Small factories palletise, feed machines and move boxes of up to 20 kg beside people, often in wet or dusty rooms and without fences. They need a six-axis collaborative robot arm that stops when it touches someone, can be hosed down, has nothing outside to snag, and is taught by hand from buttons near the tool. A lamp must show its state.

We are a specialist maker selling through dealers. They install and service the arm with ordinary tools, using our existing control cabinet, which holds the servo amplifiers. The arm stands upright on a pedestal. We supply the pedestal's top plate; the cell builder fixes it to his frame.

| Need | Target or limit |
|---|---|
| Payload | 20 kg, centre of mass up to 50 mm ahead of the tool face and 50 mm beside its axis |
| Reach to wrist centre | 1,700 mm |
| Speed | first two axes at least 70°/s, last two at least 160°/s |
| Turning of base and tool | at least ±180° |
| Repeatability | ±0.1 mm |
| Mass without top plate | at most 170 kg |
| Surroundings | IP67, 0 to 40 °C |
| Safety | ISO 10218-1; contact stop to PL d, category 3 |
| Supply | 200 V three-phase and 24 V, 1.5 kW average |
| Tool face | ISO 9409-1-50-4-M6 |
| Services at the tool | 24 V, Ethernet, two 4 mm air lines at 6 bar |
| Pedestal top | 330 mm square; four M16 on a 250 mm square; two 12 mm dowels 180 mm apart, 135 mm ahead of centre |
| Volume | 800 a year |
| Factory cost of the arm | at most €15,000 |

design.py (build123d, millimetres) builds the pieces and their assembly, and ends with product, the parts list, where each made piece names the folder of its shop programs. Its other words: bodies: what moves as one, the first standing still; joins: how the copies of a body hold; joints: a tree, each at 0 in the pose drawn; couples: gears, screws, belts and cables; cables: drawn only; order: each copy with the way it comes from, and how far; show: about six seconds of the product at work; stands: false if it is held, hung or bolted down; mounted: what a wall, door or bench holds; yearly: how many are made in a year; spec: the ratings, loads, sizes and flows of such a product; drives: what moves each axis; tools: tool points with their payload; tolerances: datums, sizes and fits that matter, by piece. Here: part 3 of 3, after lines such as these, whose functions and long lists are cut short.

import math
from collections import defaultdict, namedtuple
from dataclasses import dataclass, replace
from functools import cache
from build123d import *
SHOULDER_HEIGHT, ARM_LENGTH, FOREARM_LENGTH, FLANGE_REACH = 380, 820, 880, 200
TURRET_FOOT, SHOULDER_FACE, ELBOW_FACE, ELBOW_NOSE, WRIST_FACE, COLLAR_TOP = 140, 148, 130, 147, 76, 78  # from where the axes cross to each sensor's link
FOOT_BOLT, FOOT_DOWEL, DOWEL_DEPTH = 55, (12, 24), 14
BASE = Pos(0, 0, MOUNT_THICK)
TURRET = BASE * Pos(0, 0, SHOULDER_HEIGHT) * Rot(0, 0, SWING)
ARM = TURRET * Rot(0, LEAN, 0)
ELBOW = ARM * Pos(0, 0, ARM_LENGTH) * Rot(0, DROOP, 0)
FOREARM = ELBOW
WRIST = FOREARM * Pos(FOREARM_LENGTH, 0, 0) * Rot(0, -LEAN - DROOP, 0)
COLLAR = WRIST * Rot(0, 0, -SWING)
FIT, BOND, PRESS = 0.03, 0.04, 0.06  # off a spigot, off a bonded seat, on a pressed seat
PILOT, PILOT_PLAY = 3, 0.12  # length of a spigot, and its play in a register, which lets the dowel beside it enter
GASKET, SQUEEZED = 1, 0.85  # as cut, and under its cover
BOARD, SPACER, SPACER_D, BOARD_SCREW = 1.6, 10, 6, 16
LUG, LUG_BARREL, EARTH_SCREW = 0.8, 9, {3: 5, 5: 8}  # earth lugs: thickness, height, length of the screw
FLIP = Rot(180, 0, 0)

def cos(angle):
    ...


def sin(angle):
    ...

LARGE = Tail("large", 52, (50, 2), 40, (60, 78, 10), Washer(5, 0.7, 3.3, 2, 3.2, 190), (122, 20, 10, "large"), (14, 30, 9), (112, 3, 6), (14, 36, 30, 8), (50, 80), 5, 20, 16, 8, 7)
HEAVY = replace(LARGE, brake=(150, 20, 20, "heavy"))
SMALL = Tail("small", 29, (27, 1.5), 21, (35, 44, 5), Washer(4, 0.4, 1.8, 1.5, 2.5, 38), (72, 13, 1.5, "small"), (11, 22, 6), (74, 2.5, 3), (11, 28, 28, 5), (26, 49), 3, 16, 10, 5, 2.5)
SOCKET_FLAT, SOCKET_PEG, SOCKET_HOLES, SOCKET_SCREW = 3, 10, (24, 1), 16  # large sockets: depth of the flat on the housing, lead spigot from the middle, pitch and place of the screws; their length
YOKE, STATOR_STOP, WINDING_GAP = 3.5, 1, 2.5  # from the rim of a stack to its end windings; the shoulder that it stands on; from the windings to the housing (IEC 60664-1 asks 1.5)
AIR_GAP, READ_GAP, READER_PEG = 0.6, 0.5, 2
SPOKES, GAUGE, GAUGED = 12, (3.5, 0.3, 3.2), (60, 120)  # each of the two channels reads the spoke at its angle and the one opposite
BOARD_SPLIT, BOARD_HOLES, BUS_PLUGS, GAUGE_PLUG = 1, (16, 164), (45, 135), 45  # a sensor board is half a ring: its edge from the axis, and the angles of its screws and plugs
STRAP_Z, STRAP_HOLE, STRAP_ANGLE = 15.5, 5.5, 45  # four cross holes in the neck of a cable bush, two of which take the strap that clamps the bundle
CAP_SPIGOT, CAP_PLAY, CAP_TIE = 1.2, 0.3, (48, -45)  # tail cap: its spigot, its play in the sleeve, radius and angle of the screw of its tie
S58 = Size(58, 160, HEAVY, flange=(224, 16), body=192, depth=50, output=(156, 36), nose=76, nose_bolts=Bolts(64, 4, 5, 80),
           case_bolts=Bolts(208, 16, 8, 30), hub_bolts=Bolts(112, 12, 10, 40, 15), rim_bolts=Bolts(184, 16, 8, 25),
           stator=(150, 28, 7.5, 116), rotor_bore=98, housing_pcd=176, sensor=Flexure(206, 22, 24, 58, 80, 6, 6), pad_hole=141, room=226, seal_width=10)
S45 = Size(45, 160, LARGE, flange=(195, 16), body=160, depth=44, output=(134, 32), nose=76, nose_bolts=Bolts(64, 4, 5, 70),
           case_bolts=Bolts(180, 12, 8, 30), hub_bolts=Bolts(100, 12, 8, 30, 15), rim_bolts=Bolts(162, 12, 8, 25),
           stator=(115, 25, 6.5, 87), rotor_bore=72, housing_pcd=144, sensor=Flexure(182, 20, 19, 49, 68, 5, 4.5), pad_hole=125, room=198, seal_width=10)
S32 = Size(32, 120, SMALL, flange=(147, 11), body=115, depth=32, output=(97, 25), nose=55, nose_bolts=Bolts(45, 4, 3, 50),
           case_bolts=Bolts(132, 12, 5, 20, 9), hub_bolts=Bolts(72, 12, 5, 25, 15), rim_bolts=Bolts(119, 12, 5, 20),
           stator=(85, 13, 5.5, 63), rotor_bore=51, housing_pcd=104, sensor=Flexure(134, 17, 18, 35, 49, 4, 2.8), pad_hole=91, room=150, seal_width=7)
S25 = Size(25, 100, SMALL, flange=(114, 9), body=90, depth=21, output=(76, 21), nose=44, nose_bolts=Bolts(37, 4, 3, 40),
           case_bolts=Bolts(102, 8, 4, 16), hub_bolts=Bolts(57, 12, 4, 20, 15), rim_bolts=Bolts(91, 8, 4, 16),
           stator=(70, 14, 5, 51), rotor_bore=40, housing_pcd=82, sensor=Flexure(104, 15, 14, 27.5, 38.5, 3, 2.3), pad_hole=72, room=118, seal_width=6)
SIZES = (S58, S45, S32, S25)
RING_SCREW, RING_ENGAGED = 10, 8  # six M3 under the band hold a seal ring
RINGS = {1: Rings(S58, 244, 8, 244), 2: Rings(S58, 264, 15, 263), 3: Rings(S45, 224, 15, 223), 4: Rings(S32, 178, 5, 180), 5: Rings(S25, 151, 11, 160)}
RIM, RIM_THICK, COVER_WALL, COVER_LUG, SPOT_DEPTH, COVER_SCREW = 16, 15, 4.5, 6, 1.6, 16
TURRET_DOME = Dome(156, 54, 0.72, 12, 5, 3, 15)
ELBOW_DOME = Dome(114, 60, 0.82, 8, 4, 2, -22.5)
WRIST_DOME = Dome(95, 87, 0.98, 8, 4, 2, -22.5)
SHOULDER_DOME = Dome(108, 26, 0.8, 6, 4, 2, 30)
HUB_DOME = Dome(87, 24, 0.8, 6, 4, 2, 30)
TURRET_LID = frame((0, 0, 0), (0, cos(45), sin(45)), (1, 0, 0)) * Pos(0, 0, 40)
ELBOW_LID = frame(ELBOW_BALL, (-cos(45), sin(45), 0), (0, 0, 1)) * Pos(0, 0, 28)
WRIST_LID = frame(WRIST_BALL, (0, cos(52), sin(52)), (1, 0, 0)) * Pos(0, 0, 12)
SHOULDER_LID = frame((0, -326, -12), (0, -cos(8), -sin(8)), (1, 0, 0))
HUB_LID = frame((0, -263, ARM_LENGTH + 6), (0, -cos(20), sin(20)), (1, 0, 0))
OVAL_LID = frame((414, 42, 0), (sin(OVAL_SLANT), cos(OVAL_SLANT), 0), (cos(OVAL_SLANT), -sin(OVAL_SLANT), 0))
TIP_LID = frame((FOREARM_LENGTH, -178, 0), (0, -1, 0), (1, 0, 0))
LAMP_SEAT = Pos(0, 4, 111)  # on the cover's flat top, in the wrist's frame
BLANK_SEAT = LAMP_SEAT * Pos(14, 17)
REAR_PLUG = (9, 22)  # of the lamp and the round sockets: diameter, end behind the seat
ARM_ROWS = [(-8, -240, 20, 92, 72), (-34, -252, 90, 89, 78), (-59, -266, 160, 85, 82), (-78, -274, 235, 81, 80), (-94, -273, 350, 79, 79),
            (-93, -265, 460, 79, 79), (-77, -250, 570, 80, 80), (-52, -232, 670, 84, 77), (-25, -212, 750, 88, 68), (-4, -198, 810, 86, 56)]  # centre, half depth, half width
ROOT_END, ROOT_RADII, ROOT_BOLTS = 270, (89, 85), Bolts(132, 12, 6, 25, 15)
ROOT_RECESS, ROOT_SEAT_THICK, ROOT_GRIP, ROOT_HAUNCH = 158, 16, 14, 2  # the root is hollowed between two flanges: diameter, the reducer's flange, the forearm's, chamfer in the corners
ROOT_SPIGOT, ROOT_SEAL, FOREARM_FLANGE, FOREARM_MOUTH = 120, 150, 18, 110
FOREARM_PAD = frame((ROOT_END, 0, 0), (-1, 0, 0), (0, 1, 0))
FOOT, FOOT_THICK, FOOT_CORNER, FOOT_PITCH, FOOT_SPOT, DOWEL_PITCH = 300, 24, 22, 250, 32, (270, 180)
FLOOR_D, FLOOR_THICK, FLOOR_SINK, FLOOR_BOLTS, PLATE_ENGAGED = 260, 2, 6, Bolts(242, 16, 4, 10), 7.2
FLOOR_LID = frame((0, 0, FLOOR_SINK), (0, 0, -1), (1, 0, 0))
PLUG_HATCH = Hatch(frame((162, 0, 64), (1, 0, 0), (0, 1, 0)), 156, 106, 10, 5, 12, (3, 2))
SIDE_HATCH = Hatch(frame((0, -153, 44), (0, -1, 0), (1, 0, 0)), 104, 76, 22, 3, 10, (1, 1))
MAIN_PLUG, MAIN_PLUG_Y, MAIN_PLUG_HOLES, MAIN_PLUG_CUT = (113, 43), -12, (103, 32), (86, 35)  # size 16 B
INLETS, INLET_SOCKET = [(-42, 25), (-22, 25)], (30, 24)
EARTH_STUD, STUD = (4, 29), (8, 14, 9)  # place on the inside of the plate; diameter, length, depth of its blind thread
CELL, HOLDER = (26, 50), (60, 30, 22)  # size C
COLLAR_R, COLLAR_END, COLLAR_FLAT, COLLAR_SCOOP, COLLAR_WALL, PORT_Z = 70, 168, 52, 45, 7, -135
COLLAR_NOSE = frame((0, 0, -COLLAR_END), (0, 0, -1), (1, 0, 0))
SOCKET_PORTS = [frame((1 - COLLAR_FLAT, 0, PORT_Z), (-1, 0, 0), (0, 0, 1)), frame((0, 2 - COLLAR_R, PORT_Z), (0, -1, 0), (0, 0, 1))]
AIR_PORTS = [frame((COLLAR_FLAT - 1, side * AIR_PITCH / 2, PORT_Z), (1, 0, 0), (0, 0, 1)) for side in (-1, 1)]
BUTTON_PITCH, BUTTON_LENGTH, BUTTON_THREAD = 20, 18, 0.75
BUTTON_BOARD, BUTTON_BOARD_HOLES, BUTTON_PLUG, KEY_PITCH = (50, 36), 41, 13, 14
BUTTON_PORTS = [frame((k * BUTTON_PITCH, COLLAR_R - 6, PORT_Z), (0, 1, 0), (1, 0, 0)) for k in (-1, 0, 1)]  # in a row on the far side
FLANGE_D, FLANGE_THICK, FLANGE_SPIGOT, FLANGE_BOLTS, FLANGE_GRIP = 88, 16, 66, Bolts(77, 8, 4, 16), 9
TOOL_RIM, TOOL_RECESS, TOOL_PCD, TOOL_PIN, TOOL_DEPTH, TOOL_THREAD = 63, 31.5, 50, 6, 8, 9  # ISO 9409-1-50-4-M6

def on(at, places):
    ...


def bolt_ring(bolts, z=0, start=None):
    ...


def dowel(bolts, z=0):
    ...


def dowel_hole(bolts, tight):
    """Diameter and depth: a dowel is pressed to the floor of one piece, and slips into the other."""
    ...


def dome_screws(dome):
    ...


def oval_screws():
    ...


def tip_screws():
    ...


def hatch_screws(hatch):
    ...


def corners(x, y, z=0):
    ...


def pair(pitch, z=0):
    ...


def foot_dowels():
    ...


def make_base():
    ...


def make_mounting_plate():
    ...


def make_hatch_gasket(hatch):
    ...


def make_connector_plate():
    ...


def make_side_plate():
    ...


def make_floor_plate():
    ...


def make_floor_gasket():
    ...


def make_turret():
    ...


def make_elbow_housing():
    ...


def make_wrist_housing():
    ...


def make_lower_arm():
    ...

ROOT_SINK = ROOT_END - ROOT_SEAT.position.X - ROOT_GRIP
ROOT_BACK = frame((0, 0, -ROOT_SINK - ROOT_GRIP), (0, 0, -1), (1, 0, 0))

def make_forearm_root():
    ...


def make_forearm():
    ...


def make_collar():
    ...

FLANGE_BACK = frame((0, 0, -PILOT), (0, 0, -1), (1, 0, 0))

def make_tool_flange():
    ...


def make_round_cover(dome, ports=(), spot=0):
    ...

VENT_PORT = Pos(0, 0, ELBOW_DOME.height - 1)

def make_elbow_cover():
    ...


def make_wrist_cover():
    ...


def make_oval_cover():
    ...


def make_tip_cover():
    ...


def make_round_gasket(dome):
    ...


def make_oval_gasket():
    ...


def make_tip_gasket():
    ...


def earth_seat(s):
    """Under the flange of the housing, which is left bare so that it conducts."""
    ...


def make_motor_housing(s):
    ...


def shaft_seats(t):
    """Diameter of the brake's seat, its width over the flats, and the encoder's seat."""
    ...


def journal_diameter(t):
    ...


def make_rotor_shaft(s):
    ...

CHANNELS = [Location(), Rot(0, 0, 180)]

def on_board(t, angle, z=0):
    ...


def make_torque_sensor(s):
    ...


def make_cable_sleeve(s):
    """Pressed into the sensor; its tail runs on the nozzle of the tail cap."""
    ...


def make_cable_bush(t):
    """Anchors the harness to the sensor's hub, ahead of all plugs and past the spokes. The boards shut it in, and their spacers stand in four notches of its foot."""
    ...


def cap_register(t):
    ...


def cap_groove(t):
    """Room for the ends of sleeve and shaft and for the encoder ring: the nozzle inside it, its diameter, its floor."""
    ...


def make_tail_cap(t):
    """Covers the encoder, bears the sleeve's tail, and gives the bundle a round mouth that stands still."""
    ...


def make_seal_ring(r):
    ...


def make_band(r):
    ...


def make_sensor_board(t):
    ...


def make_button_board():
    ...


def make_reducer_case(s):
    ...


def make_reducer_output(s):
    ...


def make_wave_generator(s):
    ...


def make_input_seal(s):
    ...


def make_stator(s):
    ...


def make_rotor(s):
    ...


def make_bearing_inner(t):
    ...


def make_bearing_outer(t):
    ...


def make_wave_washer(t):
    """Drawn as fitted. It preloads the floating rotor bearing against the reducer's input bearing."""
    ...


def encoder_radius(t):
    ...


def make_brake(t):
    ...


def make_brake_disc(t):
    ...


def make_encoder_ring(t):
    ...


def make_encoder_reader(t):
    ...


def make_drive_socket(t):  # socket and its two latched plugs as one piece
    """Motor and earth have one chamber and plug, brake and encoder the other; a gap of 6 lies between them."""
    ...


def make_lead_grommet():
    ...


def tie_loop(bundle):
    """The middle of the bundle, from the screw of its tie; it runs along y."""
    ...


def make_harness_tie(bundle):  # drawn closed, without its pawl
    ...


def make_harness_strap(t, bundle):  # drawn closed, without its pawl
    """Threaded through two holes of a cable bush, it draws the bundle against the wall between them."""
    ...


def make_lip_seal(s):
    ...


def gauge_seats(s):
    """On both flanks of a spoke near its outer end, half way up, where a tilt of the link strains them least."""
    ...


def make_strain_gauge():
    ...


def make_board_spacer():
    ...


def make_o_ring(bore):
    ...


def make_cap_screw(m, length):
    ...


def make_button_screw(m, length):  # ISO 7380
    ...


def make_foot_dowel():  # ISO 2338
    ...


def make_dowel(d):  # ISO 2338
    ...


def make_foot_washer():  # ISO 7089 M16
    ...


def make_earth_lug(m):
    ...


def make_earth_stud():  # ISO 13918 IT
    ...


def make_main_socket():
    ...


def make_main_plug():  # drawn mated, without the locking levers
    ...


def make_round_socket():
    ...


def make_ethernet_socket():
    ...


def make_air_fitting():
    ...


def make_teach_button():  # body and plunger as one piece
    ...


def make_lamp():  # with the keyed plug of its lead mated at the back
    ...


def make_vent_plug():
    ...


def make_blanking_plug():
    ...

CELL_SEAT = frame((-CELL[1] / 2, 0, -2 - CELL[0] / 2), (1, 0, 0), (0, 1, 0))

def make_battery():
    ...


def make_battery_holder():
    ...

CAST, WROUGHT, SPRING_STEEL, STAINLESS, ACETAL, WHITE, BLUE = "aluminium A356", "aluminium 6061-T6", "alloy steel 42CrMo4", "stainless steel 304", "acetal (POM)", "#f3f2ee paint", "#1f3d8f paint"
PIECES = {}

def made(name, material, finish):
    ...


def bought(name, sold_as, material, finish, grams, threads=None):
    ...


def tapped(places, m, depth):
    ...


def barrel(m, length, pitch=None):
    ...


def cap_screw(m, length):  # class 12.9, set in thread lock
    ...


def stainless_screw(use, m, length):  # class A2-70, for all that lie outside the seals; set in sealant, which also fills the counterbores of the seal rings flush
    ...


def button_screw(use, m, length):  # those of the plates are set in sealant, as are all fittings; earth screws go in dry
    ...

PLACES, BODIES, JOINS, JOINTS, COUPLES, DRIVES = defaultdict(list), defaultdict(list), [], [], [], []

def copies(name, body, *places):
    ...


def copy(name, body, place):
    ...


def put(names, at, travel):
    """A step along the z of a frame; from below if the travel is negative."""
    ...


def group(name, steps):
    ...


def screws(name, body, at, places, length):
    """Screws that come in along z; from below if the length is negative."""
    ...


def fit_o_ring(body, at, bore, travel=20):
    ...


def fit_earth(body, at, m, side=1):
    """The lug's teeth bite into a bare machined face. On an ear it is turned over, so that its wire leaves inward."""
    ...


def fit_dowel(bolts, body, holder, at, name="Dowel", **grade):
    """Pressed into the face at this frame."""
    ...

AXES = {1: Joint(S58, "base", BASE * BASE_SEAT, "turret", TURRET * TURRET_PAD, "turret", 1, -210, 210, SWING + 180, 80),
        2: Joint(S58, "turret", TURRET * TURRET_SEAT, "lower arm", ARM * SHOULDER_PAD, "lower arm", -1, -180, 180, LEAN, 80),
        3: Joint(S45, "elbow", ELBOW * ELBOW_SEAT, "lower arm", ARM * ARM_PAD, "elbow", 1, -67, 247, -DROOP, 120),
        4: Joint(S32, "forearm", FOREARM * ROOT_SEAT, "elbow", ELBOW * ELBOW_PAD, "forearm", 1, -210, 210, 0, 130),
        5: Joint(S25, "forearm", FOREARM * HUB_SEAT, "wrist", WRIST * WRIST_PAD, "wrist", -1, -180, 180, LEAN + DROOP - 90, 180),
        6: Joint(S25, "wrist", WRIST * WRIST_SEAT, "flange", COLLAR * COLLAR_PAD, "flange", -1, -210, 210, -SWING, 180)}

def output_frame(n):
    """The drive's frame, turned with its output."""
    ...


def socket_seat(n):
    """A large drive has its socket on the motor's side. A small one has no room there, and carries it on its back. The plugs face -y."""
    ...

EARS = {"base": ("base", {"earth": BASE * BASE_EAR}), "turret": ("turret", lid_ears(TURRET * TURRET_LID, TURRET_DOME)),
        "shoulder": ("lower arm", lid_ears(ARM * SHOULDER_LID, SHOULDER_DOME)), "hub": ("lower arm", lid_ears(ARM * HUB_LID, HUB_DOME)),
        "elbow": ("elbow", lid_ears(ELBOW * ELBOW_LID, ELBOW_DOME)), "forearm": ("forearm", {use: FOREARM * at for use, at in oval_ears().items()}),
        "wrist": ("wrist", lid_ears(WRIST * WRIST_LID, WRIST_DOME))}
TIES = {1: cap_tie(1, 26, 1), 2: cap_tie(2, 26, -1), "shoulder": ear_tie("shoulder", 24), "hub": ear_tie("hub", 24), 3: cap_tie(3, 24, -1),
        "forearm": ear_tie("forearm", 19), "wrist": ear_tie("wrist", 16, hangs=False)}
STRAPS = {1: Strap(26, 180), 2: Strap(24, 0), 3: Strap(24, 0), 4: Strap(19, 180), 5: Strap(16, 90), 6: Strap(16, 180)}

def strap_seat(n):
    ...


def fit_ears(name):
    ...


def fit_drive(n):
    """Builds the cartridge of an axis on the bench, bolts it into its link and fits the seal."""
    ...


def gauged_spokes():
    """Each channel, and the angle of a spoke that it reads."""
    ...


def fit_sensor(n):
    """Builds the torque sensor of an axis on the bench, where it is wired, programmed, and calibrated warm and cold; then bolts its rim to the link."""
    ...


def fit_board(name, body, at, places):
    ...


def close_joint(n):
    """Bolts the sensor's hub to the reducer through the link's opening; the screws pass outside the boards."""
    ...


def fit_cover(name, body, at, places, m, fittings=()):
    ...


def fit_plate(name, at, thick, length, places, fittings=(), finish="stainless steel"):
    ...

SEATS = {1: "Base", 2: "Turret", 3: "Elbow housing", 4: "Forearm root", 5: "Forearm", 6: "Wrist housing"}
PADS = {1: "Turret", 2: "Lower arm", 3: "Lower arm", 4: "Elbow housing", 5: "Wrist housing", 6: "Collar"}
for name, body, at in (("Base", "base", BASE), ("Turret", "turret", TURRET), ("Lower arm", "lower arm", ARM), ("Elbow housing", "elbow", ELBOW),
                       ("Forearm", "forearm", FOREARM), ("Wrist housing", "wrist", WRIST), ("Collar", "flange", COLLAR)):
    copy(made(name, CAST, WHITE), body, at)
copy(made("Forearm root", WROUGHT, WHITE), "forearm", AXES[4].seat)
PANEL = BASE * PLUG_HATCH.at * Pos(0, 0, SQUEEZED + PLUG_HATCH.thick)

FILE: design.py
MAIN_SOCKET, BATTERY_SEAT, TOOL = PANEL * Pos(0, MAIN_PLUG_Y), BASE * SIDE_HATCH.at * Pos(0, 0, SQUEEZED), COLLAR * COLLAR_NOSE
BUTTON_BOARD_TOP = TOOL * FLANGE_BACK * Pos(0, 0, SPACER + BOARD)
EARTH = PANEL * Pos(*EARTH_STUD, -PLUG_HATCH.thick - STUD[1]) * Rot(0, 180, 0)
VENT_SEAT = ELBOW * ELBOW_LID * Pos(0, 0, SQUEEZED) * VENT_PORT
HEAVY_CONNECTOR = "heavy duty modular connector size 16 B, 400 V 25 A, IP67"
bought("Harness socket", HEAVY_CONNECTOR, "aluminium A380", "grey paint", 260)
bought("Harness plug", HEAVY_CONNECTOR, "aluminium A380", "grey paint", 330)
bought("Round socket", "circular connector M12, A-coded, 8 pins, panel, front mount, 30 V, 2 A, IP67", STAINLESS, "nickel", 16, barrel(12, 10))
bought("Ethernet socket", "circular connector M12, X-coded, 8 pins, screened, Cat 6A, panel, front mount, IP67", STAINLESS, "nickel", 16, barrel(12, 10))
bought("Earth stud", f"weld stud with blind inside thread M5, {STUD[0]} x {STUD[1]}, tip ignition", STAINLESS, "stainless steel", 4, tapped([Location()], 5, -STUD[2]))
bought("Air fitting", "push-in pneumatic bulkhead fitting M5, 4 mm tube, 10 bar, barbed tail", STAINLESS, "nickel", 7, barrel(5, 6))
bought("Teach button", "panel push button 12 mm, momentary, raised, 2 A, IP67", STAINLESS, "stainless steel", 6, barrel(12, 12, BUTTON_THREAD))
bought("Status lamp", "signal lamp M12, LED, 24 V, green, IP67", "PC", "#17b383 plastic", 12, barrel(12, 12))
bought("Vent plug", "membrane vent plug M12, IP67", "PA6", "dark grey plastic", 3, barrel(12, 8))
bought("Blanking plug", "flat blanking plug M12 x 1 with seal, IP67", STAINLESS, "stainless steel", 11, barrel(12, 8))
bought("Encoder battery", "primary lithium cell, size C, 3.6 V 8.5 Ah", "steel", "violet plastic", 53)
bought("Battery holder", "battery holder 1 x C, {} x {} x {}, leads with fuse and blocking diode".format(*HOLDER), "ABS", "black plastic", 14)

PIECES.update({"Foot bolt": {"bought": f"ISO4762 M16x{FOOT_BOLT}", "finish": "zinc steel"}, "Foot washer": {"bought": "ISO7089 M16"}, "Foot dowel": {"bought": "ISO2338 {}x{}".format(*FOOT_DOWEL)}})
made("Mounting plate", WROUGHT, "#d5d5cf paint")

DOWELS = copies("Foot dowel", "base", *[BASE * Pos(at.position) * Pos(0, 0, -FOOT_DOWEL[1] / 2) for at in foot_dowels()])
JOINS.extend([dowel, "Mounting plate-1", "press"] for dowel in DOWELS)
JOINS.extend([["Earth stud-1", "Connector plate-1", "weld"], ["Battery holder-1", "Side plate-1", "glue"], ["Encoder battery-1", "Battery holder-1", "snap"]])
# The arm is built on a stand that leaves the base open from below. The harness is drawn up through J1, tied and plugged in before the floor plate closes it.
ARM_STEPS = [
    group("turret", [{"put": ["Turret-1"]}, *fit_sensor(1)]),
    group("lower arm", [{"put": ["Lower arm-1"]}, *fit_sensor(2), *fit_sensor(3)]),
    {"put": ["Base-1"]}, *fit_drive(1),
    put("@turret", AXES[1].seat, 220), close_joint(1), *fit_drive(2),
    put("@lower arm", AXES[2].seat, 220), close_joint(2),
    group("forearm", [{"put": ["Forearm-1"]}, fit_dowel(ROOT_BOLTS, "forearm", "Forearm-1", FOREARM * FOREARM_PAD * dowel(ROOT_BOLTS)),
                      fit_o_ring("forearm", FOREARM * FOREARM_PAD, ROOT_SEAL), put("Forearm root-1", AXES[4].seat, 20),
                      screws(cap_screw(*ROOT_BOLTS[2:4]), "forearm", AXES[4].seat, bolt_ring(ROOT_BOLTS, -ROOT_SINK, 0), 110), *fit_drive(4)]),
    group("elbow", [{"put": ["Elbow housing-1"]}, *fit_sensor(4), put("@forearm", AXES[4].seat, -150), close_joint(4), *fit_drive(3)]),
    put("@elbow", AXES[3].seat, -200), close_joint(3), *fit_drive(5),
    group("wrist", [{"put": ["Wrist housing-1"]}, *fit_sensor(5)]),
    put("@wrist", AXES[5].seat, 130), close_joint(5), *fit_drive(6),
    group("collar", [{"put": ["Collar-1"]}, *fit_sensor(6)]),
    put("@collar", AXES[6].seat, 130), close_joint(6),
    put(copies("Teach button", "flange", *on(COLLAR, BUTTON_PORTS)), COLLAR * BUTTON_PORTS[0], 30),
    *[put(copy(name, "flange", at), at, 30) for name, at in zip(("Round socket", "Ethernet socket"), on(COLLAR, SOCKET_PORTS))],
    put(copies("Air fitting", "flange", *on(COLLAR, AIR_PORTS)), COLLAR * AIR_PORTS[0], 20),
    group("flange", [{"put": [copy(made("Tool flange", STAINLESS, "blackened stainless steel"), "flange", TOOL)]},
                     fit_dowel(FLANGE_BOLTS, "flange", "Tool flange-1", TOOL * dowel(FLANGE_BOLTS) * FLIP, "Flange dowel", material=STAINLESS, finish="stainless steel"),
                     *fit_board("Button board", "flange", TOOL * FLANGE_BACK, pair(BUTTON_BOARD_HOLES))]),
    fit_o_ring("flange", TOOL, FLANGE_SPIGOT), put("@flange", TOOL, 30),
    screws(stainless_screw("Flange", *FLANGE_BOLTS[2:4]), "flange", TOOL, bolt_ring(FLANGE_BOLTS, FLANGE_GRIP), 30),
    *[step for name in EARS for step in fit_ears(name)],
    *fit_plate("Connector", PLUG_HATCH.at, PLUG_HATCH.thick, PLUG_HATCH.screw, hatch_screws(PLUG_HATCH), [
        put(copy("Earth stud", "base", EARTH), EARTH, 20), put([copy("Harness socket", "base", MAIN_SOCKET), copy("Harness plug", "base", MAIN_SOCKET)], PANEL, 20),
        *fit_earth("base", EARTH, 5), screws(button_screw("Plate", 4, 10), "base", MAIN_SOCKET, corners(*MAIN_PLUG_HOLES, 4), 10),
        put(copies("Air fitting", "base", *[PANEL * Pos(*p) for p in INLETS]) + copies("Ethernet socket", "base", PANEL * Pos(*INLET_SOCKET)), PANEL, 30)]),
    *fit_plate("Side", SIDE_HATCH.at, SIDE_HATCH.thick, SIDE_HATCH.screw, hatch_screws(SIDE_HATCH), [
        put(copy("Battery holder", "base", BATTERY_SEAT), BATTERY_SEAT, -20), put(copy("Encoder battery", "base", BATTERY_SEAT * CELL_SEAT), BATTERY_SEAT, -30)], "#7a7468 paint"),
    *[step for name, body, at, dome in (("Turret", "turret", TURRET * TURRET_LID, TURRET_DOME), ("Shoulder hub", "lower arm", ARM * SHOULDER_LID, SHOULDER_DOME),
                                        ("Elbow hub", "lower arm", ARM * HUB_LID, HUB_DOME), ("Elbow", "elbow", ELBOW * ELBOW_LID, ELBOW_DOME))
      for step in fit_cover(name, body, at, dome_screws(dome), dome.m)],
    *fit_cover("Oval", "forearm", FOREARM * OVAL_LID, oval_screws(), 4), *fit_cover("Forearm tip", "forearm", FOREARM * TIP_LID, tip_screws(), 4),
    *fit_cover("Wrist", "wrist", WRIST * WRIST_LID, dome_screws(WRIST_DOME), WRIST_DOME.m, [
        put(copy("Status lamp", "wrist", WRIST * LAMP_SEAT), WRIST, 30), put(copy("Blanking plug", "wrist", WRIST * BLANK_SEAT), WRIST, 20)]),
    put(copy("Vent plug", "elbow", VENT_SEAT), VENT_SEAT, 20),
    *fit_plate("Floor", FLOOR_LID, FLOOR_THICK, FLOOR_BOLTS.length, bolt_ring(FLOOR_BOLTS)),
]
ORDER = [group("arm", ARM_STEPS), {"put": [copy("Mounting plate", "base", BASE)]}, put(DOWELS, BASE, 30), put("@arm", BASE, 30),
         *[{"put": copies(name, "base", *[at for at in on(BASE, corners(FOOT_PITCH, FOOT_PITCH, z)) if side * at.position.X > 0]),  # from the side, under the arm
            "path": [[0, 0, FOOT_BOLT + 20], [side * FOOT_PITCH, 0, 0], [0, 1.5 * FOOT, 0]]} for name, z in (("Foot washer", FOOT_THICK), ("Foot bolt", FOOT_THICK + 3)) for side in (-1, 1)]]

# ---------------------------------------------------------------- close fits
TOLERANCES = {}


def hold(name, at, d, z, size, **more):
    feature = {"at": [round(v, 3) for v in (at * Pos(d / 2, 0, z)).position], "size": size, **more}
    TOLERANCES.setdefault(name, {"features": []})["features"].append(feature)


def hold_dowel(name, at, bolts, tight):
    d, depth = dowel_hole(bolts, tight)
    hold(name, at, d, -depth / 2, "H7", position=0.1 if name in ("Lower arm", "Forearm") else 0.05)  # the two long castings hold no closer


def hold_drive(s):
    """The seats that centre the rotor in its air gap, the encoder under its reader, and the sleeve in the rotor."""
    t, own, stack = s.tail, Location(), (s.stack_top + s.stack_end) / 2
    sensor, housing, shaft = (f"{name} {s.size}" for name in ("Torque sensor", "Motor housing", "Rotor shaft"))
    hold(sensor, own, s.pilot - PILOT_PLAY, s.link + PILOT / 2, "h7")
    hold(sensor, own, s.sensor.d, s.seal_z + 2, "h9", ra=0.4)
    hold(sensor, own, s.nose + 1 - PILOT_PLAY, s.output[1] - PILOT / 2, "h7")
    hold(sensor, own, t.sleeve_seat, s.output[1], "H7")
    hold_dowel(sensor, dowel(s.hub_bolts, s.output[1]) * FLIP, s.hub_bolts, True)
    hold_dowel(sensor, dowel(s.rim_bolts, s.link), s.rim_bolts, True)
    hold(f"Cable sleeve {s.size}", own, t.sleeve_seat + PRESS, s.output[1], "h6")
    hold(f"Cable sleeve {s.size}", own, t.tail_bore, s.end + 3, "H9")
    for d, z in ((s.stator[0], stack), (t.bearing[1], s.floor - 2), (t.ledge, s.back + 1.5)):
        hold(housing, own, d, z, "H7")
    for d, z in ((t.bore + 3 - FIT, 1 - s.depth), (s.rotor_bore - BOND, stack), (shaft_seats(t)[2] - BOND, s.end + 2)):
        hold(shaft, own, d, z, "h6")
    hold(shaft, Rot(0, 0, 90), shaft_seats(t)[0] - BOND, s.back - 5, "h7")
    hold(shaft, own, journal_diameter(t), s.bearing_top - t.bearing[2] / 2, "js5", ra=0.4)


for n, axis in AXES.items():
    drive, seat, pad = axis.size, PLACES[SEATS[n]][0].inverse() * axis.seat, PLACES[PADS[n]][0].inverse() * axis.pad
    hold(SEATS[n], seat, drive.register, -PILOT, "H7")
    hold(SEATS[n], seat, drive.room if n in RINGS else drive.seal_bore, drive.mouth - 3, "H7")
    hold(PADS[n], pad, drive.pilot, -PILOT / 2, "H7")
    hold_dowel(SEATS[n], seat * dowel(drive.case_bolts), drive.case_bolts, True)
    hold_dowel(PADS[n], pad * dowel(drive.rim_bolts), drive.rim_bolts, False)
    if n in RINGS:
        hold(f"Seal ring J{n}", Location(), drive.room - PILOT_PLAY, drive.mouth - 2, "h7")
        hold(f"Seal ring J{n}", Location(), drive.seal_bore, drive.seal_z + 2, "H8")
        hold(f"Band J{n}", Location(), drive.sensor.d + BOND, drive.link - 2, "H8")
for drive in SIZES:
    hold_drive(drive)
for tail in (LARGE, SMALL):
    hold(f"Tail cap {tail.name}", Rot(0, 0, 180), cap_register(tail) - PILOT_PLAY, CAP_SPIGOT / 3, "h9")
    hold(f"Tail cap {tail.name}", Location(), cap_groove(tail)[0], -2, "h10")
for place in foot_dowels():
    hold("Base", place, FOOT_DOWEL[0] + FIT, -DOWEL_DEPTH / 2, "H7", position=0.04)
    hold("Mounting plate", place, FOOT_DOWEL[0], DOWEL_DEPTH / 2, "H7", position=0.04)
hold_dowel("Forearm", FOREARM_PAD * dowel(ROOT_BOLTS), ROOT_BOLTS, True)
hold_dowel("Forearm root", dowel(ROOT_BOLTS, ROOT_BACK.position.Z) * FLIP, ROOT_BOLTS, False)
hold_dowel("Tool flange", dowel(FLANGE_BOLTS) * FLIP, FLANGE_BOLTS, True)
hold_dowel("Collar", COLLAR_NOSE * dowel(FLANGE_BOLTS), FLANGE_BOLTS, False)
hold("Collar", COLLAR_NOSE, FLANGE_SPIGOT, -PILOT, "H7")
hold("Tool flange", Location(), FLANGE_SPIGOT - FIT, -PILOT / 2, "h6")
hold("Forearm root", Location(), ROOT_SPIGOT - PILOT_PLAY, -ROOT_SINK - ROOT_GRIP - PILOT / 2, "h7")
hold("Forearm", FOREARM_PAD, ROOT_SPIGOT, -PILOT / 2, "H7")
hold("Tool flange", Location(), TOOL_RIM, FLANGE_THICK + TOOL_DEPTH, "h8")
hold("Tool flange", Location(), TOOL_RECESS, FLANGE_REACH - COLLAR_END - TOOL_DEPTH / 2, "H7")

# ---------------------------------------------------------------- harness
def spot(body, at, *point):
    return body, (at * Pos(*point)).position


def spots(body, at, *points):
    return [spot(body, at, *p) for p in points]


def through(name, *reaches):
    """Corners on the line through a tie's loop."""
    tie = TIES[name]
    return [spot(tie.body, tie.place * tie_loop(tie.bundle), 0, y) for y in reaches]


def behind(n):
    """Where the bundle turns from a tail cap's tie into the sleeve."""
    j = AXES[n]
    return spot(j.host, j.seat, 0, 0, j.size.cap_back - tie_loop(TIES[n].bundle).position.Z)

def before(n, height):
    """Where the bundle turns after the strap of a sensor, so far above the foot of the bush. It runs aslant through the sleeve, to the side that the strap draws it to."""
    j = AXES[n]
    sleeve = j.size.well_z - j.size.cap_back
    return spot(j.link, strap_seat(n), 0, (j.size.tail.bundle - STRAPS[n].bundle) / 2 * (sleeve + height) / (sleeve + STRAP_Z), height)


# A loop beside J1's motor, out and back, lets the connector plate come 200 off its hatch with all ties closed.
SERVICE_LOOP = [(160, 0, 52), (120, 0, 52), (102, 54, 78), (38, 104, 78), (30, 88, 20), (82, 44, 20)]
# The corners of the bundle's middle line, from the harness socket through all six sleeves to the collar.
TRUNK = [*spots("base", BASE, *SERVICE_LOOP), *through(1, -45), behind(1),
         before(1, 44), *through(2, 58), behind(2),
         before(2, 117), *through("shoulder", -45, 22), *spots("lower arm", ARM, (-56, -270, 60), *[row[:3] for row in ARM_ROWS[4:-2:2]], (-32, -212, 770)),
         *through("hub", -18, 34), before(3, 56),
         behind(3), *through(3, 35), before(4, 51),
         spot("forearm", FOREARM, 345, 0, 0), *through("forearm", -20, 20), *spots("forearm", FOREARM, (530, -73, 0), (775, -150, 0), (832, -204, 0), (FOREARM_LENGTH, -204, 0)),
         before(5, 34), *spots("wrist", WRIST, (45, -48, 0), (58, 20, -3)), *through("wrist", -26, 26), *spots("wrist", WRIST, (-56, 22, 30), (-46, 0, 56), (0, 0, 56)),
         before(6, S25.link - S25.well_z - COLLAR_TOP - PORT_Z)]
EARTH_WIRE, POWER, SIGNAL, BEND = "#9acd32 rubber", "orange rubber", "black rubber", 3.2  # the least radius of a bend, in diameters
# Where each line lies in the bundle (radius, angle), its diameter and its colour.
LINES = {"bus A": (2.2, 3, 2.5, "violet rubber"), "bus B": (1.5, 86, 2.5, "violet rubber"), "air 1": (2.1, 263, 4, "blue plastic"), "air 2": (3.2, 166, 4, "blue plastic"),
         "tool": (5.4, 106, 5, "grey rubber"), "ethernet": (5.4, 330, 5, "green rubber"), "earth": (3.7, 58, 2.5, EARTH_WIRE), "lamp +": (5.3, 253, 1.2, "red rubber"), "lamp -": (5.3, 267, 1.2, "black rubber"),
         "power 6": (5.7, 223, 4.5, POWER), "signal 6": (5.7, 21, 4.5, SIGNAL), "power 5": (7.1, 288, 4.5, POWER), "signal 5": (7.1, 184, 4.5, SIGNAL),
         "power 4": (7.1, 147, 4.5, POWER), "signal 4": (7.1, 64, 4.5, SIGNAL), "power 3": (9.2, 252, 5.5, POWER), "signal 3": (9.7, 210, 4.5, SIGNAL),
         "power 2": (10.2, 36, 5.5, POWER), "signal 2": (9.7, 90, 4.5, SIGNAL), "power 1": (10.6, 350, 5.5, POWER), "signal 1": (10.6, 316, 4.5, SIGNAL)}
LAY = 165  # how the bundle is turned at the harness socket


@cache
def strand(line):
    """The corners of one line of the bundle."""
    radius, angle = LINES[line][:2]
    out = [(TRUNK[0][0], TRUNK[0][1] + Vector(0, radius * cos(angle + LAY), radius * sin(angle + LAY)))]
    ways = [(b[1] - a[1]).normalized() for a, b in zip(TRUNK, TRUNK[1:])]
    for (body, corner), come, go in zip(TRUNK[1:], ways, ways[1:] + ways[-1:]):
        out.append((body, out[-1][1] + come * ((corner - out[-1][1]).dot(come + go) / come.dot(come + go))))
    return out


def stretch(line, first=("base", 0), last=("flange", 0)):
    """A line from one corner to another; each is named by its link and its number there."""
    start, end = ([body for body, _ in TRUNK].index(link) + k for link, k in (first, last))
    return strand(line)[start:end + 1]


def cable(d, finish, way):
    """A cable along straight lines, with an arc at each corner."""
    legs = [b[1] - a[1] for a, b in zip(way, way[1:])]
    turns = [0, *[math.tan(math.radians(a.get_angle(b) / 2)) for a, b in zip(legs, legs[1:])], 0]
    most = [(leg.length - d / 4) / max(a + b, 0.001) for leg, a, b in zip(legs, turns, turns[1:])]
    points = [(*way[0], legs[0])]
    for k, (body, corner) in enumerate(way[1:-1]):
        come, go, radius = legs[k].normalized(), legs[k + 1].normalized(), min(most[k], most[k + 1], BEND * d / min(turns[k + 1], 1))
        inward = (go - come).normalized() * radius * (math.hypot(1, turns[k + 1]) - 1)
        points += [(body, corner - come * radius * turns[k + 1], come), (body, corner + inward, come + go), (body, corner + go * radius * turns[k + 1], go)]
    points.append((*way[-1], legs[-1]))
    return {"d": d, "finish": finish, "through": [[body, list(p), list(heading.normalized())] for body, p, heading in points]}


def run(line, way):
    return cable(*LINES[line][2:], way)


# For each drive: the corner after which its two lines leave the bundle, the corners of their loop in the drive's frame, and the straight before the plugs.
BRANCHES = {1: (("base", 4), [(80, 56, -158)], 32), 2: (("turret", 1), [(4, -12, -157)], 38), 3: (("elbow", 1), [(62, -45, -130)], 22),
            4: (("forearm", 2), [(-35, 0, -275), (-50, 27, -150)], 30), 5: (("forearm", 4), [], 28), 6: (("wrist", 5), [], 30)}


def drive_lines(n):
    j, (last, loop, straight) = AXES[n], BRANCHES[n]
    long = j.size.tail.socket[2]
    return [run(line, stretch(line, last=last) + spots(j.host, j.seat * Pos(0, 3 * side), *loop) + [spot(j.host, socket_seat(n) * plug(j.size.tail, side), 0, -long / 2 - y) for y in (straight, 0)])
            for line, side in ((f"power {n}", 1), (f"signal {n}", -1))]


def plug(t, side):
    """The middle of the motor's chamber in a drive socket, or of the signals'."""
    return Pos(side * (t.socket[1] + 6) / 4, 0, t.socket[0] / 2)


def to_lug(body, at, m, rise):
    return [spot(body, at, 0, -2 * m, z) for z in (rise, LUG_BARREL)]


def drive_leads(n):
    """From stator, brake, reader and earth lug to the socket. The stator's three cores lie side by side."""
    j = AXES[n]
    s, t, body = j.size, j.size.tail, j.host
    (high, wide, long, _), lane, lug = t.socket, s.shell + 6, j.seat * earth_seat(s)
    stator, reader_x = (s.stator[0] / 2 - YOKE, 0, s.lead_z), encoder_radius(t) + READ_GAP + t.reader[0]
    ends = [(1.2, (t.brake[0] / 2 * cos(6), -t.brake[0] / 2 * sin(6), s.brake_end + 4)), (1.6, (reader_x, 4, s.brake_end - t.reader[2] / 2))]
    if t is SMALL:
        level = s.cap_back - high / 2
        power, signal = ([spot(body, socket_seat(n) * plug(t, side), 0, long / 2 + y) for y in (12, 0)] for side in (1, -1))
        ways = [(d, spots(body, j.seat, (x, y, z), (lane, y, z), (lane, y, level)) + inlet) for (d, (x, y, z)), inlet in zip([(1.2, stator), *ends], (power, signal, signal))]
        earth = to_lug(body, lug, t.m, -s.depth - t.foot - level)[::-1] + power
    else:
        side, level = -wide / 2, s.lead_z + 2
        ways = [(d, spots(body, j.seat, (x, y, z), (lane, y, z), (lane, side - 7, z), (lane, side - 7, level), (lane, side, level))) for d, (x, y, z) in ends]
        ways.append((4, spots(body, j.seat, stator, (s.shell - t.wall, 0, s.lead_z))))
        earth = to_lug(body, lug, t.m, -s.depth - t.foot - s.lead_z + SOCKET_PEG - long / 2)
    return [cable(d, SIGNAL, way) for d, way in ways] + [cable(0.4 * t.m, EARTH_WIRE, earth)]


def gauge_leads(n):
    """The pair of each gauge is glued along its spoke and round the hub; under the board four pairs meet as a full bridge, in one plug."""
    j = AXES[n]
    s, t, at, leads = j.size, j.size.tail, output_frame(n), []
    for k, angle in gauged_spokes():
        sweep = (GAUGE_PLUG + 180 * k - angle + 180) % 360 - 180
        count = math.ceil(abs(sweep) / 30)
        for seat, z in zip(gauge_seats(s), (s.web_top + 0.6, s.web_top + 1.2)):
            x, y, middle = seat.position
            way = spots(j.link, at * Rot(0, 0, angle), (x, 1.2 * y, middle + GAUGE[2] / 2), (x, 1.2 * y, z))
            way += [spot(j.link, at * Rot(0, 0, angle + sweep * i / count), t.board_pcd / 2 + 4.6, 0, z) for i in range(count + 1)]
            leads.append(cable(0.5, "red rubber", way + [spot(j.link, at * CHANNELS[k] * on_board(t, GAUGE_PLUG), 0, 0, height) for height in (z, s.board_z)]))
    return leads


# At each sensor: the bundle's corner on its axis, and whether the bundle comes out of its sleeve (1) or goes in (-1).
SENSOR_CORNERS = {1: ("turret", 0, 1), 2: ("lower arm", 0, 1), 3: ("elbow", -1, -1), 4: ("forearm", -1, -1), 5: ("wrist", 0, 1), 6: ("flange", 0, 1)}
BUS_RISE = 17
# The leads of the button board lie folded in the collar, so that the flange comes out 100 with all five plugs mated.
BUS_FOLD, BUTTON_FOLD = [(36, -20, -112), (36, -20, -149), (24, -40, -149), (24, -40, -118)], [(38, PORT_Z), (38, -110), (29.5, -110), (29.5, -144), (21.5, -144), (21.5, -110)]


def bus_lines(k):
    """The bus of one channel, from board to board; each is two twisted pairs, 24 V with its return and RS-485."""
    line, lines, way, first = f"bus {'AB'[k]}", [], [], ("base", 0)
    for n, (link, corner, sense) in SENSOR_CORNERS.items():
        j, axis = AXES[n], Plane(output_frame(n)).z_dir
        top = output_frame(n) * CHANNELS[k] * Pos(0, 0, j.size.board_z + BOARD)
        turn = stretch(line, (link, corner), (link, corner))[0][1]
        height = (turn - top.position).dot(axis)
        inner, outer = ([spot(j.link, top * on_board(j.size.tail, angle), 0, 0, z) for z in (rise, 0)] for angle, rise in zip(BUS_PLUGS[::sense], (BUS_RISE, min(max(height, BUS_RISE), 40))))
        arrive, leave = ([(j.link, turn + axis * (BUS_RISE - height)), *inner], outer)[::sense]
        lines.append(run(line, way + stretch(line, first, (link, corner - 1)) + arrive))
        way, first = leave[::-1], (link, corner + 1)
    return lines + [run(line, way + to_board([((2 * k - 1) * x, y, z) for x, y, z in BUS_FOLD], (k - 0.5) * KEY_PITCH, -BUTTON_PLUG))]


def to_board(fold, x, y):
    """Through a fold in the collar, and down into a plug of the button board."""
    return spots("flange", COLLAR, *fold, (x, y, fold[-1][2])) + [spot("flange", BUTTON_BOARD_TOP, x, y)]


# The earth wire goes from ear to ear. It leaves the bundle after the first corner named, and joins it again at the second.
BONDS = {"base": (None, ("base", 5)), "turret": (("turret", 1), ("turret", 1)), "shoulder": (("lower arm", 0), ("lower arm", 1)),
         "elbow": (("elbow", 2), ("elbow", 2)), "forearm": (("forearm", 2), ("forearm", 3)), "wrist": (("wrist", 1), None)}


def to_ear(name):
    body, ears = EARS[name]
    return to_lug(body, ears["earth"] * Pos(0, 0, LUG) * Rot(0, 0, 90) * FLIP, 5, 26)


def earth_wires():
    names = list(BONDS)
    pin = [spot("base", MAIN_SOCKET, 32, 0, z) for z in (-6, -34)]
    hops = [to_ear(a)[::-1] + stretch("earth", BONDS[a][1], BONDS[b][0]) + to_ear(b) for a, b in zip(names, names[1:])]
    loop = spots("base", BASE, (100, 48, 102), (20, 100, 102), (24, 118, 96), (88, 78, 98))  # as long as the service loop
    return [run("earth", way) for way in (pin + to_lug("base", EARTH, 5, 20), pin + loop + to_ear("base"), *hops)]


def to_port(line, port, length):
    return stretch(line) + [spot("flange", COLLAR * port, 0, 0, -z) for z in (length + 5, length)]


def from_panel(place, length, way):
    return [spot("base", PANEL, *place, -z) for z in (length, 52)] + way[2:]


POLES = [(1, "red rubber"), (-1, "black rubber")]
CABLES = [
    *[lead for n in AXES for lead in drive_lines(n) + drive_leads(n) + gauge_leads(n)],
    *bus_lines(0), *bus_lines(1), *earth_wires(),
    *[cable(1.2, colour, [spot("flange", COLLAR * port, 2.5 * pole, 0, -BUTTON_LENGTH)] + to_board([(k * BUTTON_PITCH + 2.5 * pole, y, z) for y, z in BUTTON_FOLD], k * KEY_PITCH + 0.7 * pole, BUTTON_PLUG))
      for k, port in zip((-1, 0, 1), BUTTON_PORTS) for pole, colour in POLES],
    run("tool", to_port("tool", SOCKET_PORTS[0], REAR_PLUG[1])),
    run("ethernet", from_panel(INLET_SOCKET, REAR_PLUG[1], to_port("ethernet", SOCKET_PORTS[1], REAR_PLUG[1]))),
    *[run(line, from_panel(inlet, 12, to_port(line, port, 12))) for line, inlet, port in zip(("air 1", "air 2"), INLETS, AIR_PORTS)],
    *[run(line, stretch(line, last=("wrist", 4)) + spots("wrist", WRIST * LAMP_SEAT * Pos(0, pole), (-30, 72, -78), (36, 56, -56), (0, 0, -36), (0, 0, -REAR_PLUG[1])))
      for line, pole in (("lamp +", 1), ("lamp -", -1))],  # a loop, so that the cover lifts off
    *[cable(1.6, colour, [spot("base", BATTERY_SEAT, (CELL[1] + HOLDER[0]) / 4, 3 * pole, -z) for z in (HOLDER[2], 36)] + spots("base", BASE * Pos(0, 0, 3 * pole), (-50, -106, 44), (-44, -88, 44), (50, -92, 44))
            + [spot("base", MAIN_SOCKET, -30, 3 * pole, z) for z in (-60, -6)]) for pole, colour in POLES],  # a loop, so that either plate comes off
]


def placed(name, piece):
    return [at * piece for at in PLACES[name]]


if __name__ == "__main__":
    assembly = Compound(children=[
        *placed("Base", make_base()),  # Base
        *placed("Turret", make_turret()),  # Turret
        *placed("Lower arm", make_lower_arm()),  # Lower arm
        *placed("Elbow housing", make_elbow_housing()),  # Elbow housing
        *placed("Forearm", make_forearm()),  # Forearm
        *placed("Wrist housing", make_wrist_housing()),  # Wrist housing
        *placed("Collar", make_collar()),  # Collar
        *placed("Forearm root", make_forearm_root()),  # Forearm root
        *placed("Foot dowel", make_foot_dowel()),  # Foot dowel
        *placed("Floor plate", make_floor_plate()),  # Floor plate
        *placed("Floor gasket", make_floor_gasket()),  # Floor gasket
        *placed("Plate screw M4x10", make_button_screw(4, 10)),  # Plate screw M4x10
        *placed("Torque sensor 58", make_torque_sensor(S58)),  # Torque sensor 58
        *placed("Strain gauge", make_strain_gauge()),  # Strain gauge
        *placed("Cable sleeve 58", make_cable_sleeve(S58)),  # Cable sleeve 58
        *placed("Cable bush large", make_cable_bush(LARGE)),  # Cable bush large
        *placed("Band J1", make_band(RINGS[1])),  # Band J1
        *placed("O-ring 200", make_o_ring(200)),  # O-ring 200
        *placed("Cap screw M8x25", make_cap_screw(8, 25)),  # Cap screw M8x25
        *placed("Band J2", make_band(RINGS[2])),  # Band J2
        *placed("Torque sensor 45", make_torque_sensor(S45)),  # Torque sensor 45
        *placed("Cable sleeve 45", make_cable_sleeve(S45)),  # Cable sleeve 45
        *placed("Band J3", make_band(RINGS[3])),  # Band J3
        *placed("O-ring 176", make_o_ring(176)),  # O-ring 176
        *placed("Mounting plate", make_mounting_plate()),  # Mounting plate
        *placed("Foot washer", make_foot_washer()),  # Foot washer
        *placed("Foot bolt", make_cap_screw(16, FOOT_BOLT)),  # Foot bolt
        *placed("Reducer 58 housing", make_reducer_case(S58)),  # Reducer 58 housing
        *placed("Reducer 58 flexspline and output", make_reducer_output(S58)),  # Reducer 58 flexspline and output
        *placed("Reducer 58 wave generator", make_wave_generator(S58)),  # Reducer 58 wave generator
        *placed("Rotor shaft 58", make_rotor_shaft(S58)),  # Rotor shaft 58
        *placed("Motor 58 rotor", make_rotor(S58)),  # Motor 58 rotor
        *placed("Motor 58 stator", make_stator(S58)),  # Motor 58 stator
        *placed("Motor housing 58", make_motor_housing(S58)),  # Motor housing 58
        *placed("Rotor bearing large inner ring", make_bearing_inner(LARGE)),  # Rotor bearing large inner ring
        *placed("Rotor bearing large outer ring", make_bearing_outer(LARGE)),  # Rotor bearing large outer ring
        *placed("Wave washer large", make_wave_washer(LARGE)),  # Wave washer large
        *placed("Drive socket large", make_drive_socket(LARGE)),  # Drive socket large
        *placed("Brake heavy body", make_brake(HEAVY)),  # Brake heavy body
        *placed("Brake heavy disc", make_brake_disc(HEAVY)),  # Brake heavy disc
        *placed("Encoder large ring", make_encoder_ring(LARGE)),  # Encoder large ring
        *placed("Encoder large reader", make_encoder_reader(LARGE)),  # Encoder large reader
        *placed("Earth lug M5", make_earth_lug(5)),  # Earth lug M5
        *placed("Earth screw M5x8", make_button_screw(5, 8)),  # Earth screw M5x8
        *placed("Cap screw M5x20", make_cap_screw(5, 20)),  # Cap screw M5x20
        *placed("Cap screw M5x16", make_cap_screw(5, 16)),  # Cap screw M5x16
        *placed("Cap screw M3x8", make_cap_screw(3, 8)),  # Cap screw M3x8
        *placed("Cap screw M3x10", make_cap_screw(3, 10)),  # Cap screw M3x10
        *placed("Cap screw M8x30", make_cap_screw(8, 30)),  # Cap screw M8x30
        *placed("Seal ring J1", make_seal_ring(RINGS[1])),  # Seal ring J1
        *placed("Lip seal 58", make_lip_seal(S58)),  # Lip seal 58
        *placed("Cap screw M10x40", make_cap_screw(10, 40)),  # Cap screw M10x40
        *placed("Cap screw M5x25", make_cap_screw(5, 25)),  # Cap screw M5x25
        *placed("Cap screw M4x20", make_cap_screw(4, 20)),  # Cap screw M4x20
        *placed("Board spacer", make_board_spacer()),  # Board spacer
        *placed("Sensor board large", make_sensor_board(LARGE)),  # Sensor board large
        *placed("Cap screw M3x16", make_cap_screw(3, 16)),  # Cap screw M3x16
        *placed("Seal ring J2", make_seal_ring(RINGS[2])),  # Seal ring J2
        *placed("O-ring 150", make_o_ring(150)),  # O-ring 150
        *placed("Cap screw M6x25", make_cap_screw(6, 25)),  # Cap screw M6x25
        *placed("Reducer 32 housing", make_reducer_case(S32)),  # Reducer 32 housing
        *placed("Reducer 32 flexspline and output", make_reducer_output(S32)),  # Reducer 32 flexspline and output
        *placed("Reducer 32 wave generator", make_wave_generator(S32)),  # Reducer 32 wave generator
        *placed("Rotor shaft 32", make_rotor_shaft(S32)),  # Rotor shaft 32
        *placed("Motor 32 rotor", make_rotor(S32)),  # Motor 32 rotor
        *placed("Motor 32 stator", make_stator(S32)),  # Motor 32 stator
        *placed("Motor housing 32", make_motor_housing(S32)),  # Motor housing 32
        *placed("Rotor bearing small inner ring", make_bearing_inner(SMALL)),  # Rotor bearing small inner ring
        *placed("Rotor bearing small outer ring", make_bearing_outer(SMALL)),  # Rotor bearing small outer ring
        *placed("Wave washer small", make_wave_washer(SMALL)),  # Wave washer small
        *placed("Drive socket small", make_drive_socket(SMALL)),  # Drive socket small
        *placed("Brake small body", make_brake(SMALL)),  # Brake small body
        *placed("Brake small disc", make_brake_disc(SMALL)),  # Brake small disc
        *placed("Encoder small ring", make_encoder_ring(SMALL)),  # Encoder small ring
        *placed("Encoder small reader", make_encoder_reader(SMALL)),  # Encoder small reader
        *placed("Earth lug M3", make_earth_lug(3)),  # Earth lug M3
        *placed("Earth screw M3x5", make_button_screw(3, 5)),  # Earth screw M3x5
        *placed("Seal ring J4", make_seal_ring(RINGS[4])),  # Seal ring J4
        *placed("Lip seal 32", make_lip_seal(S32)),  # Lip seal 32
        *placed("Torque sensor 32", make_torque_sensor(S32)),  # Torque sensor 32
        *placed("Cable sleeve 32", make_cable_sleeve(S32)),  # Cable sleeve 32
        *placed("Cable bush small", make_cable_bush(SMALL)),  # Cable bush small
        *placed("Band J4", make_band(RINGS[4])),  # Band J4
        *placed("O-ring 128", make_o_ring(128)),  # O-ring 128
        *placed("Sensor board small", make_sensor_board(SMALL)),  # Sensor board small
        *placed("Reducer 45 housing", make_reducer_case(S45)),  # Reducer 45 housing
        *placed("Reducer 45 flexspline and output", make_reducer_output(S45)),  # Reducer 45 flexspline and output
        *placed("Reducer 45 wave generator", make_wave_generator(S45)),  # Reducer 45 wave generator
        *placed("Rotor shaft 45", make_rotor_shaft(S45)),  # Rotor shaft 45
        *placed("Motor 45 rotor", make_rotor(S45)),  # Motor 45 rotor
        *placed("Motor 45 stator", make_stator(S45)),  # Motor 45 stator
        *placed("Motor housing 45", make_motor_housing(S45)),  # Motor housing 45
        *placed("Brake large body", make_brake(LARGE)),  # Brake large body
        *placed("Brake large disc", make_brake_disc(LARGE)),  # Brake large disc
        *placed("Seal ring J3", make_seal_ring(RINGS[3])),  # Seal ring J3
        *placed("Lip seal 45", make_lip_seal(S45)),  # Lip seal 45
        *placed("Reducer 25 housing", make_reducer_case(S25)),  # Reducer 25 housing
        *placed("Reducer 25 flexspline and output", make_reducer_output(S25)),  # Reducer 25 flexspline and output
        *placed("Reducer 25 wave generator", make_wave_generator(S25)),  # Reducer 25 wave generator
        *placed("Rotor shaft 25", make_rotor_shaft(S25)),  # Rotor shaft 25
        *placed("Motor 25 rotor", make_rotor(S25)),  # Motor 25 rotor
        *placed("Motor 25 stator", make_stator(S25)),  # Motor 25 stator
        *placed("Motor housing 25", make_motor_housing(S25)),  # Motor housing 25
        *placed("Cap screw M4x16", make_cap_screw(4, 16)),  # Cap screw M4x16
        *placed("Seal ring J5", make_seal_ring(RINGS[5])),  # Seal ring J5
        *placed("Lip seal 25", make_lip_seal(S25)),  # Lip seal 25
        *placed("Torque sensor 25", make_torque_sensor(S25)),  # Torque sensor 25
        *placed("Cable sleeve 25", make_cable_sleeve(S25)),  # Cable sleeve 25
        *placed("Band J5", make_band(RINGS[5])),  # Band J5
        *placed("O-ring 98", make_o_ring(98)),  # O-ring 98
        *placed("Tail cap large", make_tail_cap(LARGE)),  # Tail cap large
        *placed("Tail cap small", make_tail_cap(SMALL)),  # Tail cap small
        *placed("Lead grommet", make_lead_grommet()),  # Lead grommet
        *placed("Reducer 58 input seal", make_input_seal(S58)),  # Reducer 58 input seal
        *placed("Reducer 45 input seal", make_input_seal(S45)),  # Reducer 45 input seal
        *placed("Reducer 32 input seal", make_input_seal(S32)),  # Reducer 32 input seal
        *placed("Reducer 25 input seal", make_input_seal(S25)),  # Reducer 25 input seal
        *placed("Cap screw M5x80", make_cap_screw(5, 80)),  # Cap screw M5x80
        *placed("Cap screw M5x70", make_cap_screw(5, 70)),  # Cap screw M5x70
        *placed("Cap screw M3x50", make_cap_screw(3, 50)),  # Cap screw M3x50
        *placed("Cap screw M3x40", make_cap_screw(3, 40)),  # Cap screw M3x40
        *placed("Cap screw M5x12", make_cap_screw(5, 12)),  # Cap screw M5x12
        *placed("Dowel 4", make_dowel(4)),  # Dowel 4
        *placed("Flange dowel 4", make_dowel(4)),  # Flange dowel 4
        *placed("Dowel 5", make_dowel(5)),  # Dowel 5
        *placed("Dowel 6", make_dowel(6)),  # Dowel 6
        *placed("Dowel 8", make_dowel(8)),  # Dowel 8
        *placed("Dowel 10", make_dowel(10)),  # Dowel 10
        *placed("O-ring 226", make_o_ring(226)),  # O-ring 226
        *placed("O-ring 198", make_o_ring(198)),  # O-ring 198
        *placed("O-ring 118", make_o_ring(118)),  # O-ring 118
        *placed("Harness tie 26", make_harness_tie(26)),  # Harness tie 26
        *placed("Harness tie 24", make_harness_tie(24)),  # Harness tie 24
        *placed("Harness tie 19", make_harness_tie(19)),  # Harness tie 19
        *placed("Harness tie 16", make_harness_tie(16)),  # Harness tie 16
        *placed("Harness strap 26", make_harness_strap(LARGE, 26)),  # Harness strap 26
        *placed("Harness strap 24", make_harness_strap(LARGE, 24)),  # Harness strap 24
        *placed("Harness strap 19", make_harness_strap(SMALL, 19)),  # Harness strap 19
        *placed("Harness strap 16", make_harness_strap(SMALL, 16)),  # Harness strap 16
        *placed("Teach button", make_teach_button()),  # Teach button
        *placed("Round socket", make_round_socket()),  # Round socket
        *placed("Ethernet socket", make_ethernet_socket()),  # Ethernet socket
        *placed("Earth stud", make_earth_stud()),  # Earth stud
        *placed("Air fitting", make_air_fitting()),  # Air fitting
        *placed("Tool flange", make_tool_flange()),  # Tool flange
        *placed("Button board", make_button_board()),  # Button board
        *placed("O-ring 66", make_o_ring(66)),  # O-ring 66
        *placed("Harness socket", make_main_socket()),  # Harness socket
        *placed("Harness plug", make_main_plug()),  # Harness plug
        *placed("Connector plate", make_connector_plate()),  # Connector plate
        *placed("Connector gasket", make_hatch_gasket(PLUG_HATCH)),  # Connector gasket
        *placed("Plate screw M4x12", make_button_screw(4, 12)),  # Plate screw M4x12
        *placed("Battery holder", make_battery_holder()),  # Battery holder
        *placed("Encoder battery", make_battery()),  # Encoder battery
        *placed("Side plate", make_side_plate()),  # Side plate
        *placed("Side gasket", make_hatch_gasket(SIDE_HATCH)),  # Side gasket
        *placed("Turret gasket", make_round_gasket(TURRET_DOME)),  # Turret gasket
        *placed("Turret cover", make_round_cover(TURRET_DOME)),  # Turret cover
        *placed("Ring screw M3", make_cap_screw(3, RING_SCREW)),  # Ring screw M3
        *placed("Flange screw M4", make_cap_screw(*FLANGE_BOLTS[2:4])),  # Flange screw M4
        *placed("Cover screw M5", make_cap_screw(5, COVER_SCREW)),  # Cover screw M5
        *placed("Shoulder hub gasket", make_round_gasket(SHOULDER_DOME)),  # Shoulder hub gasket
        *placed("Shoulder hub cover", make_round_cover(SHOULDER_DOME)),  # Shoulder hub cover
        *placed("Cover screw M4", make_cap_screw(4, COVER_SCREW)),  # Cover screw M4
        *placed("Elbow hub gasket", make_round_gasket(HUB_DOME)),  # Elbow hub gasket
        *placed("Elbow hub cover", make_round_cover(HUB_DOME)),  # Elbow hub cover
        *placed("Elbow gasket", make_round_gasket(ELBOW_DOME)),  # Elbow gasket
        *placed("Elbow cover", make_elbow_cover()),  # Elbow cover
        *placed("Wrist gasket", make_round_gasket(WRIST_DOME)),  # Wrist gasket
        *placed("Wrist cover", make_wrist_cover()),  # Wrist cover
        *placed("Oval gasket", make_oval_gasket()),  # Oval gasket
        *placed("Oval cover", make_oval_cover()),  # Oval cover
        *placed("Forearm tip gasket", make_tip_gasket()),  # Forearm tip gasket
        *placed("Forearm tip cover", make_tip_cover()),  # Forearm tip cover
        *placed("Status lamp", make_lamp()),  # Status lamp
        *placed("Blanking plug", make_blanking_plug()),  # Blanking plug
        *placed("Vent plug", make_vent_plug()),  # Vent plug
    ])

product = {
    "name": "Six-axis collaborative robot arm, 20 kg, 1700 mm",
    "yearly": 800,
    "pieces": PIECES,
    "bodies": BODIES,
    "joins": JOINS,
    "joints": sorted(JOINTS, key=lambda joint: joint["name"]),  # each axis's own range; the controller narrows it where links would meet, as J2 does behind the foot
    "couples": COUPLES,
    "drives": sorted(DRIVES, key=lambda drive: drive["joint"]),
    "tools": [{"on": "Tool flange-1", "at": list((COLLAR * Pos(0, 0, -FLANGE_REACH)).position), "payload_kg": 20}],
    # Rails, all from the control cabinet through the harness socket:
    #   200 V three-phase from six servo amplifiers, in a screened power line of four cores for each drive: J1 and J2 8.5 A (18 A peak) and J3 5.5 A (10 A) on 0.75 mm2, J4 to J6 1.6 A (4.5 A) on 0.25 mm2.
    #   The cabinet fuses each rail. The fourth core ends on the motor housing; a wire of 1.5 mm2 earths the connector plate and each casting that 200 V enters, on a screw of its own.
    #   A screened signal line of four pairs of 0.14 mm2 for each drive: 24 V 1 A from its brake output on the safety board; 5 V 0.15 A and RS-485 for the encoder; 3.6 V from the battery for its turn count.
    #   Two separate 24 V 0.25 A rails on 0.14 mm2, each with its own RS-485 pair: buses A and B chain one board of every torque sensor, and the two processors of the safety board compare them.
    #   Each board steps down to its own 5 V and takes 12 mA, so the last is 0.2 V under the cabinet.
    #   Both end at the button board, which draws from bus A and only terminates bus B.
    #   24 V 20 mA for the lamp; 24 V 1.5 A and tool signals to the collar's A-coded socket, Ethernet to its X-coded one; two air lines to its fittings.
    # Stop buttons are on the pendant and the cabinet: they take the torque off the amplifiers and drop all six brakes.
    # Each cable is one line, whatever its cores, simplified. The lines are fine-stranded ETFE cores, and lie loose and greased beside each other.
    # The bundle is gripped on both sides of each joint, by a tie behind the drive and by the strap on the sensor; it twists between the two, and its bends give the slack.
    "cables": CABLES,
    "order": ORDER,  # the harness is drawn through and plugged in before flange, plates and covers go on
    "tolerances": TOLERANCES,
    "show": [{"move": {"J2": -22, "J3": 8, "J5": -30}, "seconds": 1},
             {"move": {"J1": -110, "J2": -22, "J3": 8, "J4": 60, "J5": -10, "J6": -120}, "seconds": 1.8},
             {"move": {"J1": -110, "J2": 0, "J3": 10, "J4": 0, "J5": -10, "J6": -220}, "seconds": 1.2},
             {"move": {"J1": -50, "J2": -35, "J3": 20, "J4": -60, "J5": 20, "J6": -90}, "seconds": 1.2},
             {"move": {"J1": 0, "J2": 0, "J3": 0, "J4": 0, "J5": 0, "J6": 0}, "seconds": 1.3}],
    "stands": False,
    "mounted": ["Mounting plate-1"],
    "spec": {"grams": 140000 + 12000, "volts": 200, "watts": 1500, "ip": 67, "celsius": [0, 40], "mates": [["Tool flange-1", "PCD 50"]],  # the arm and its mounting plate
             "flows": [{"of": "air", "bar": 6, "in": list((PANEL * Pos(*inlet, 14)).position), "out": list((COLLAR * port * Pos(0, 0, 14)).position), "bore": 2} for inlet, port in zip(INLETS, AIR_PORTS)]},  # the air tubes are listed among the cables
}
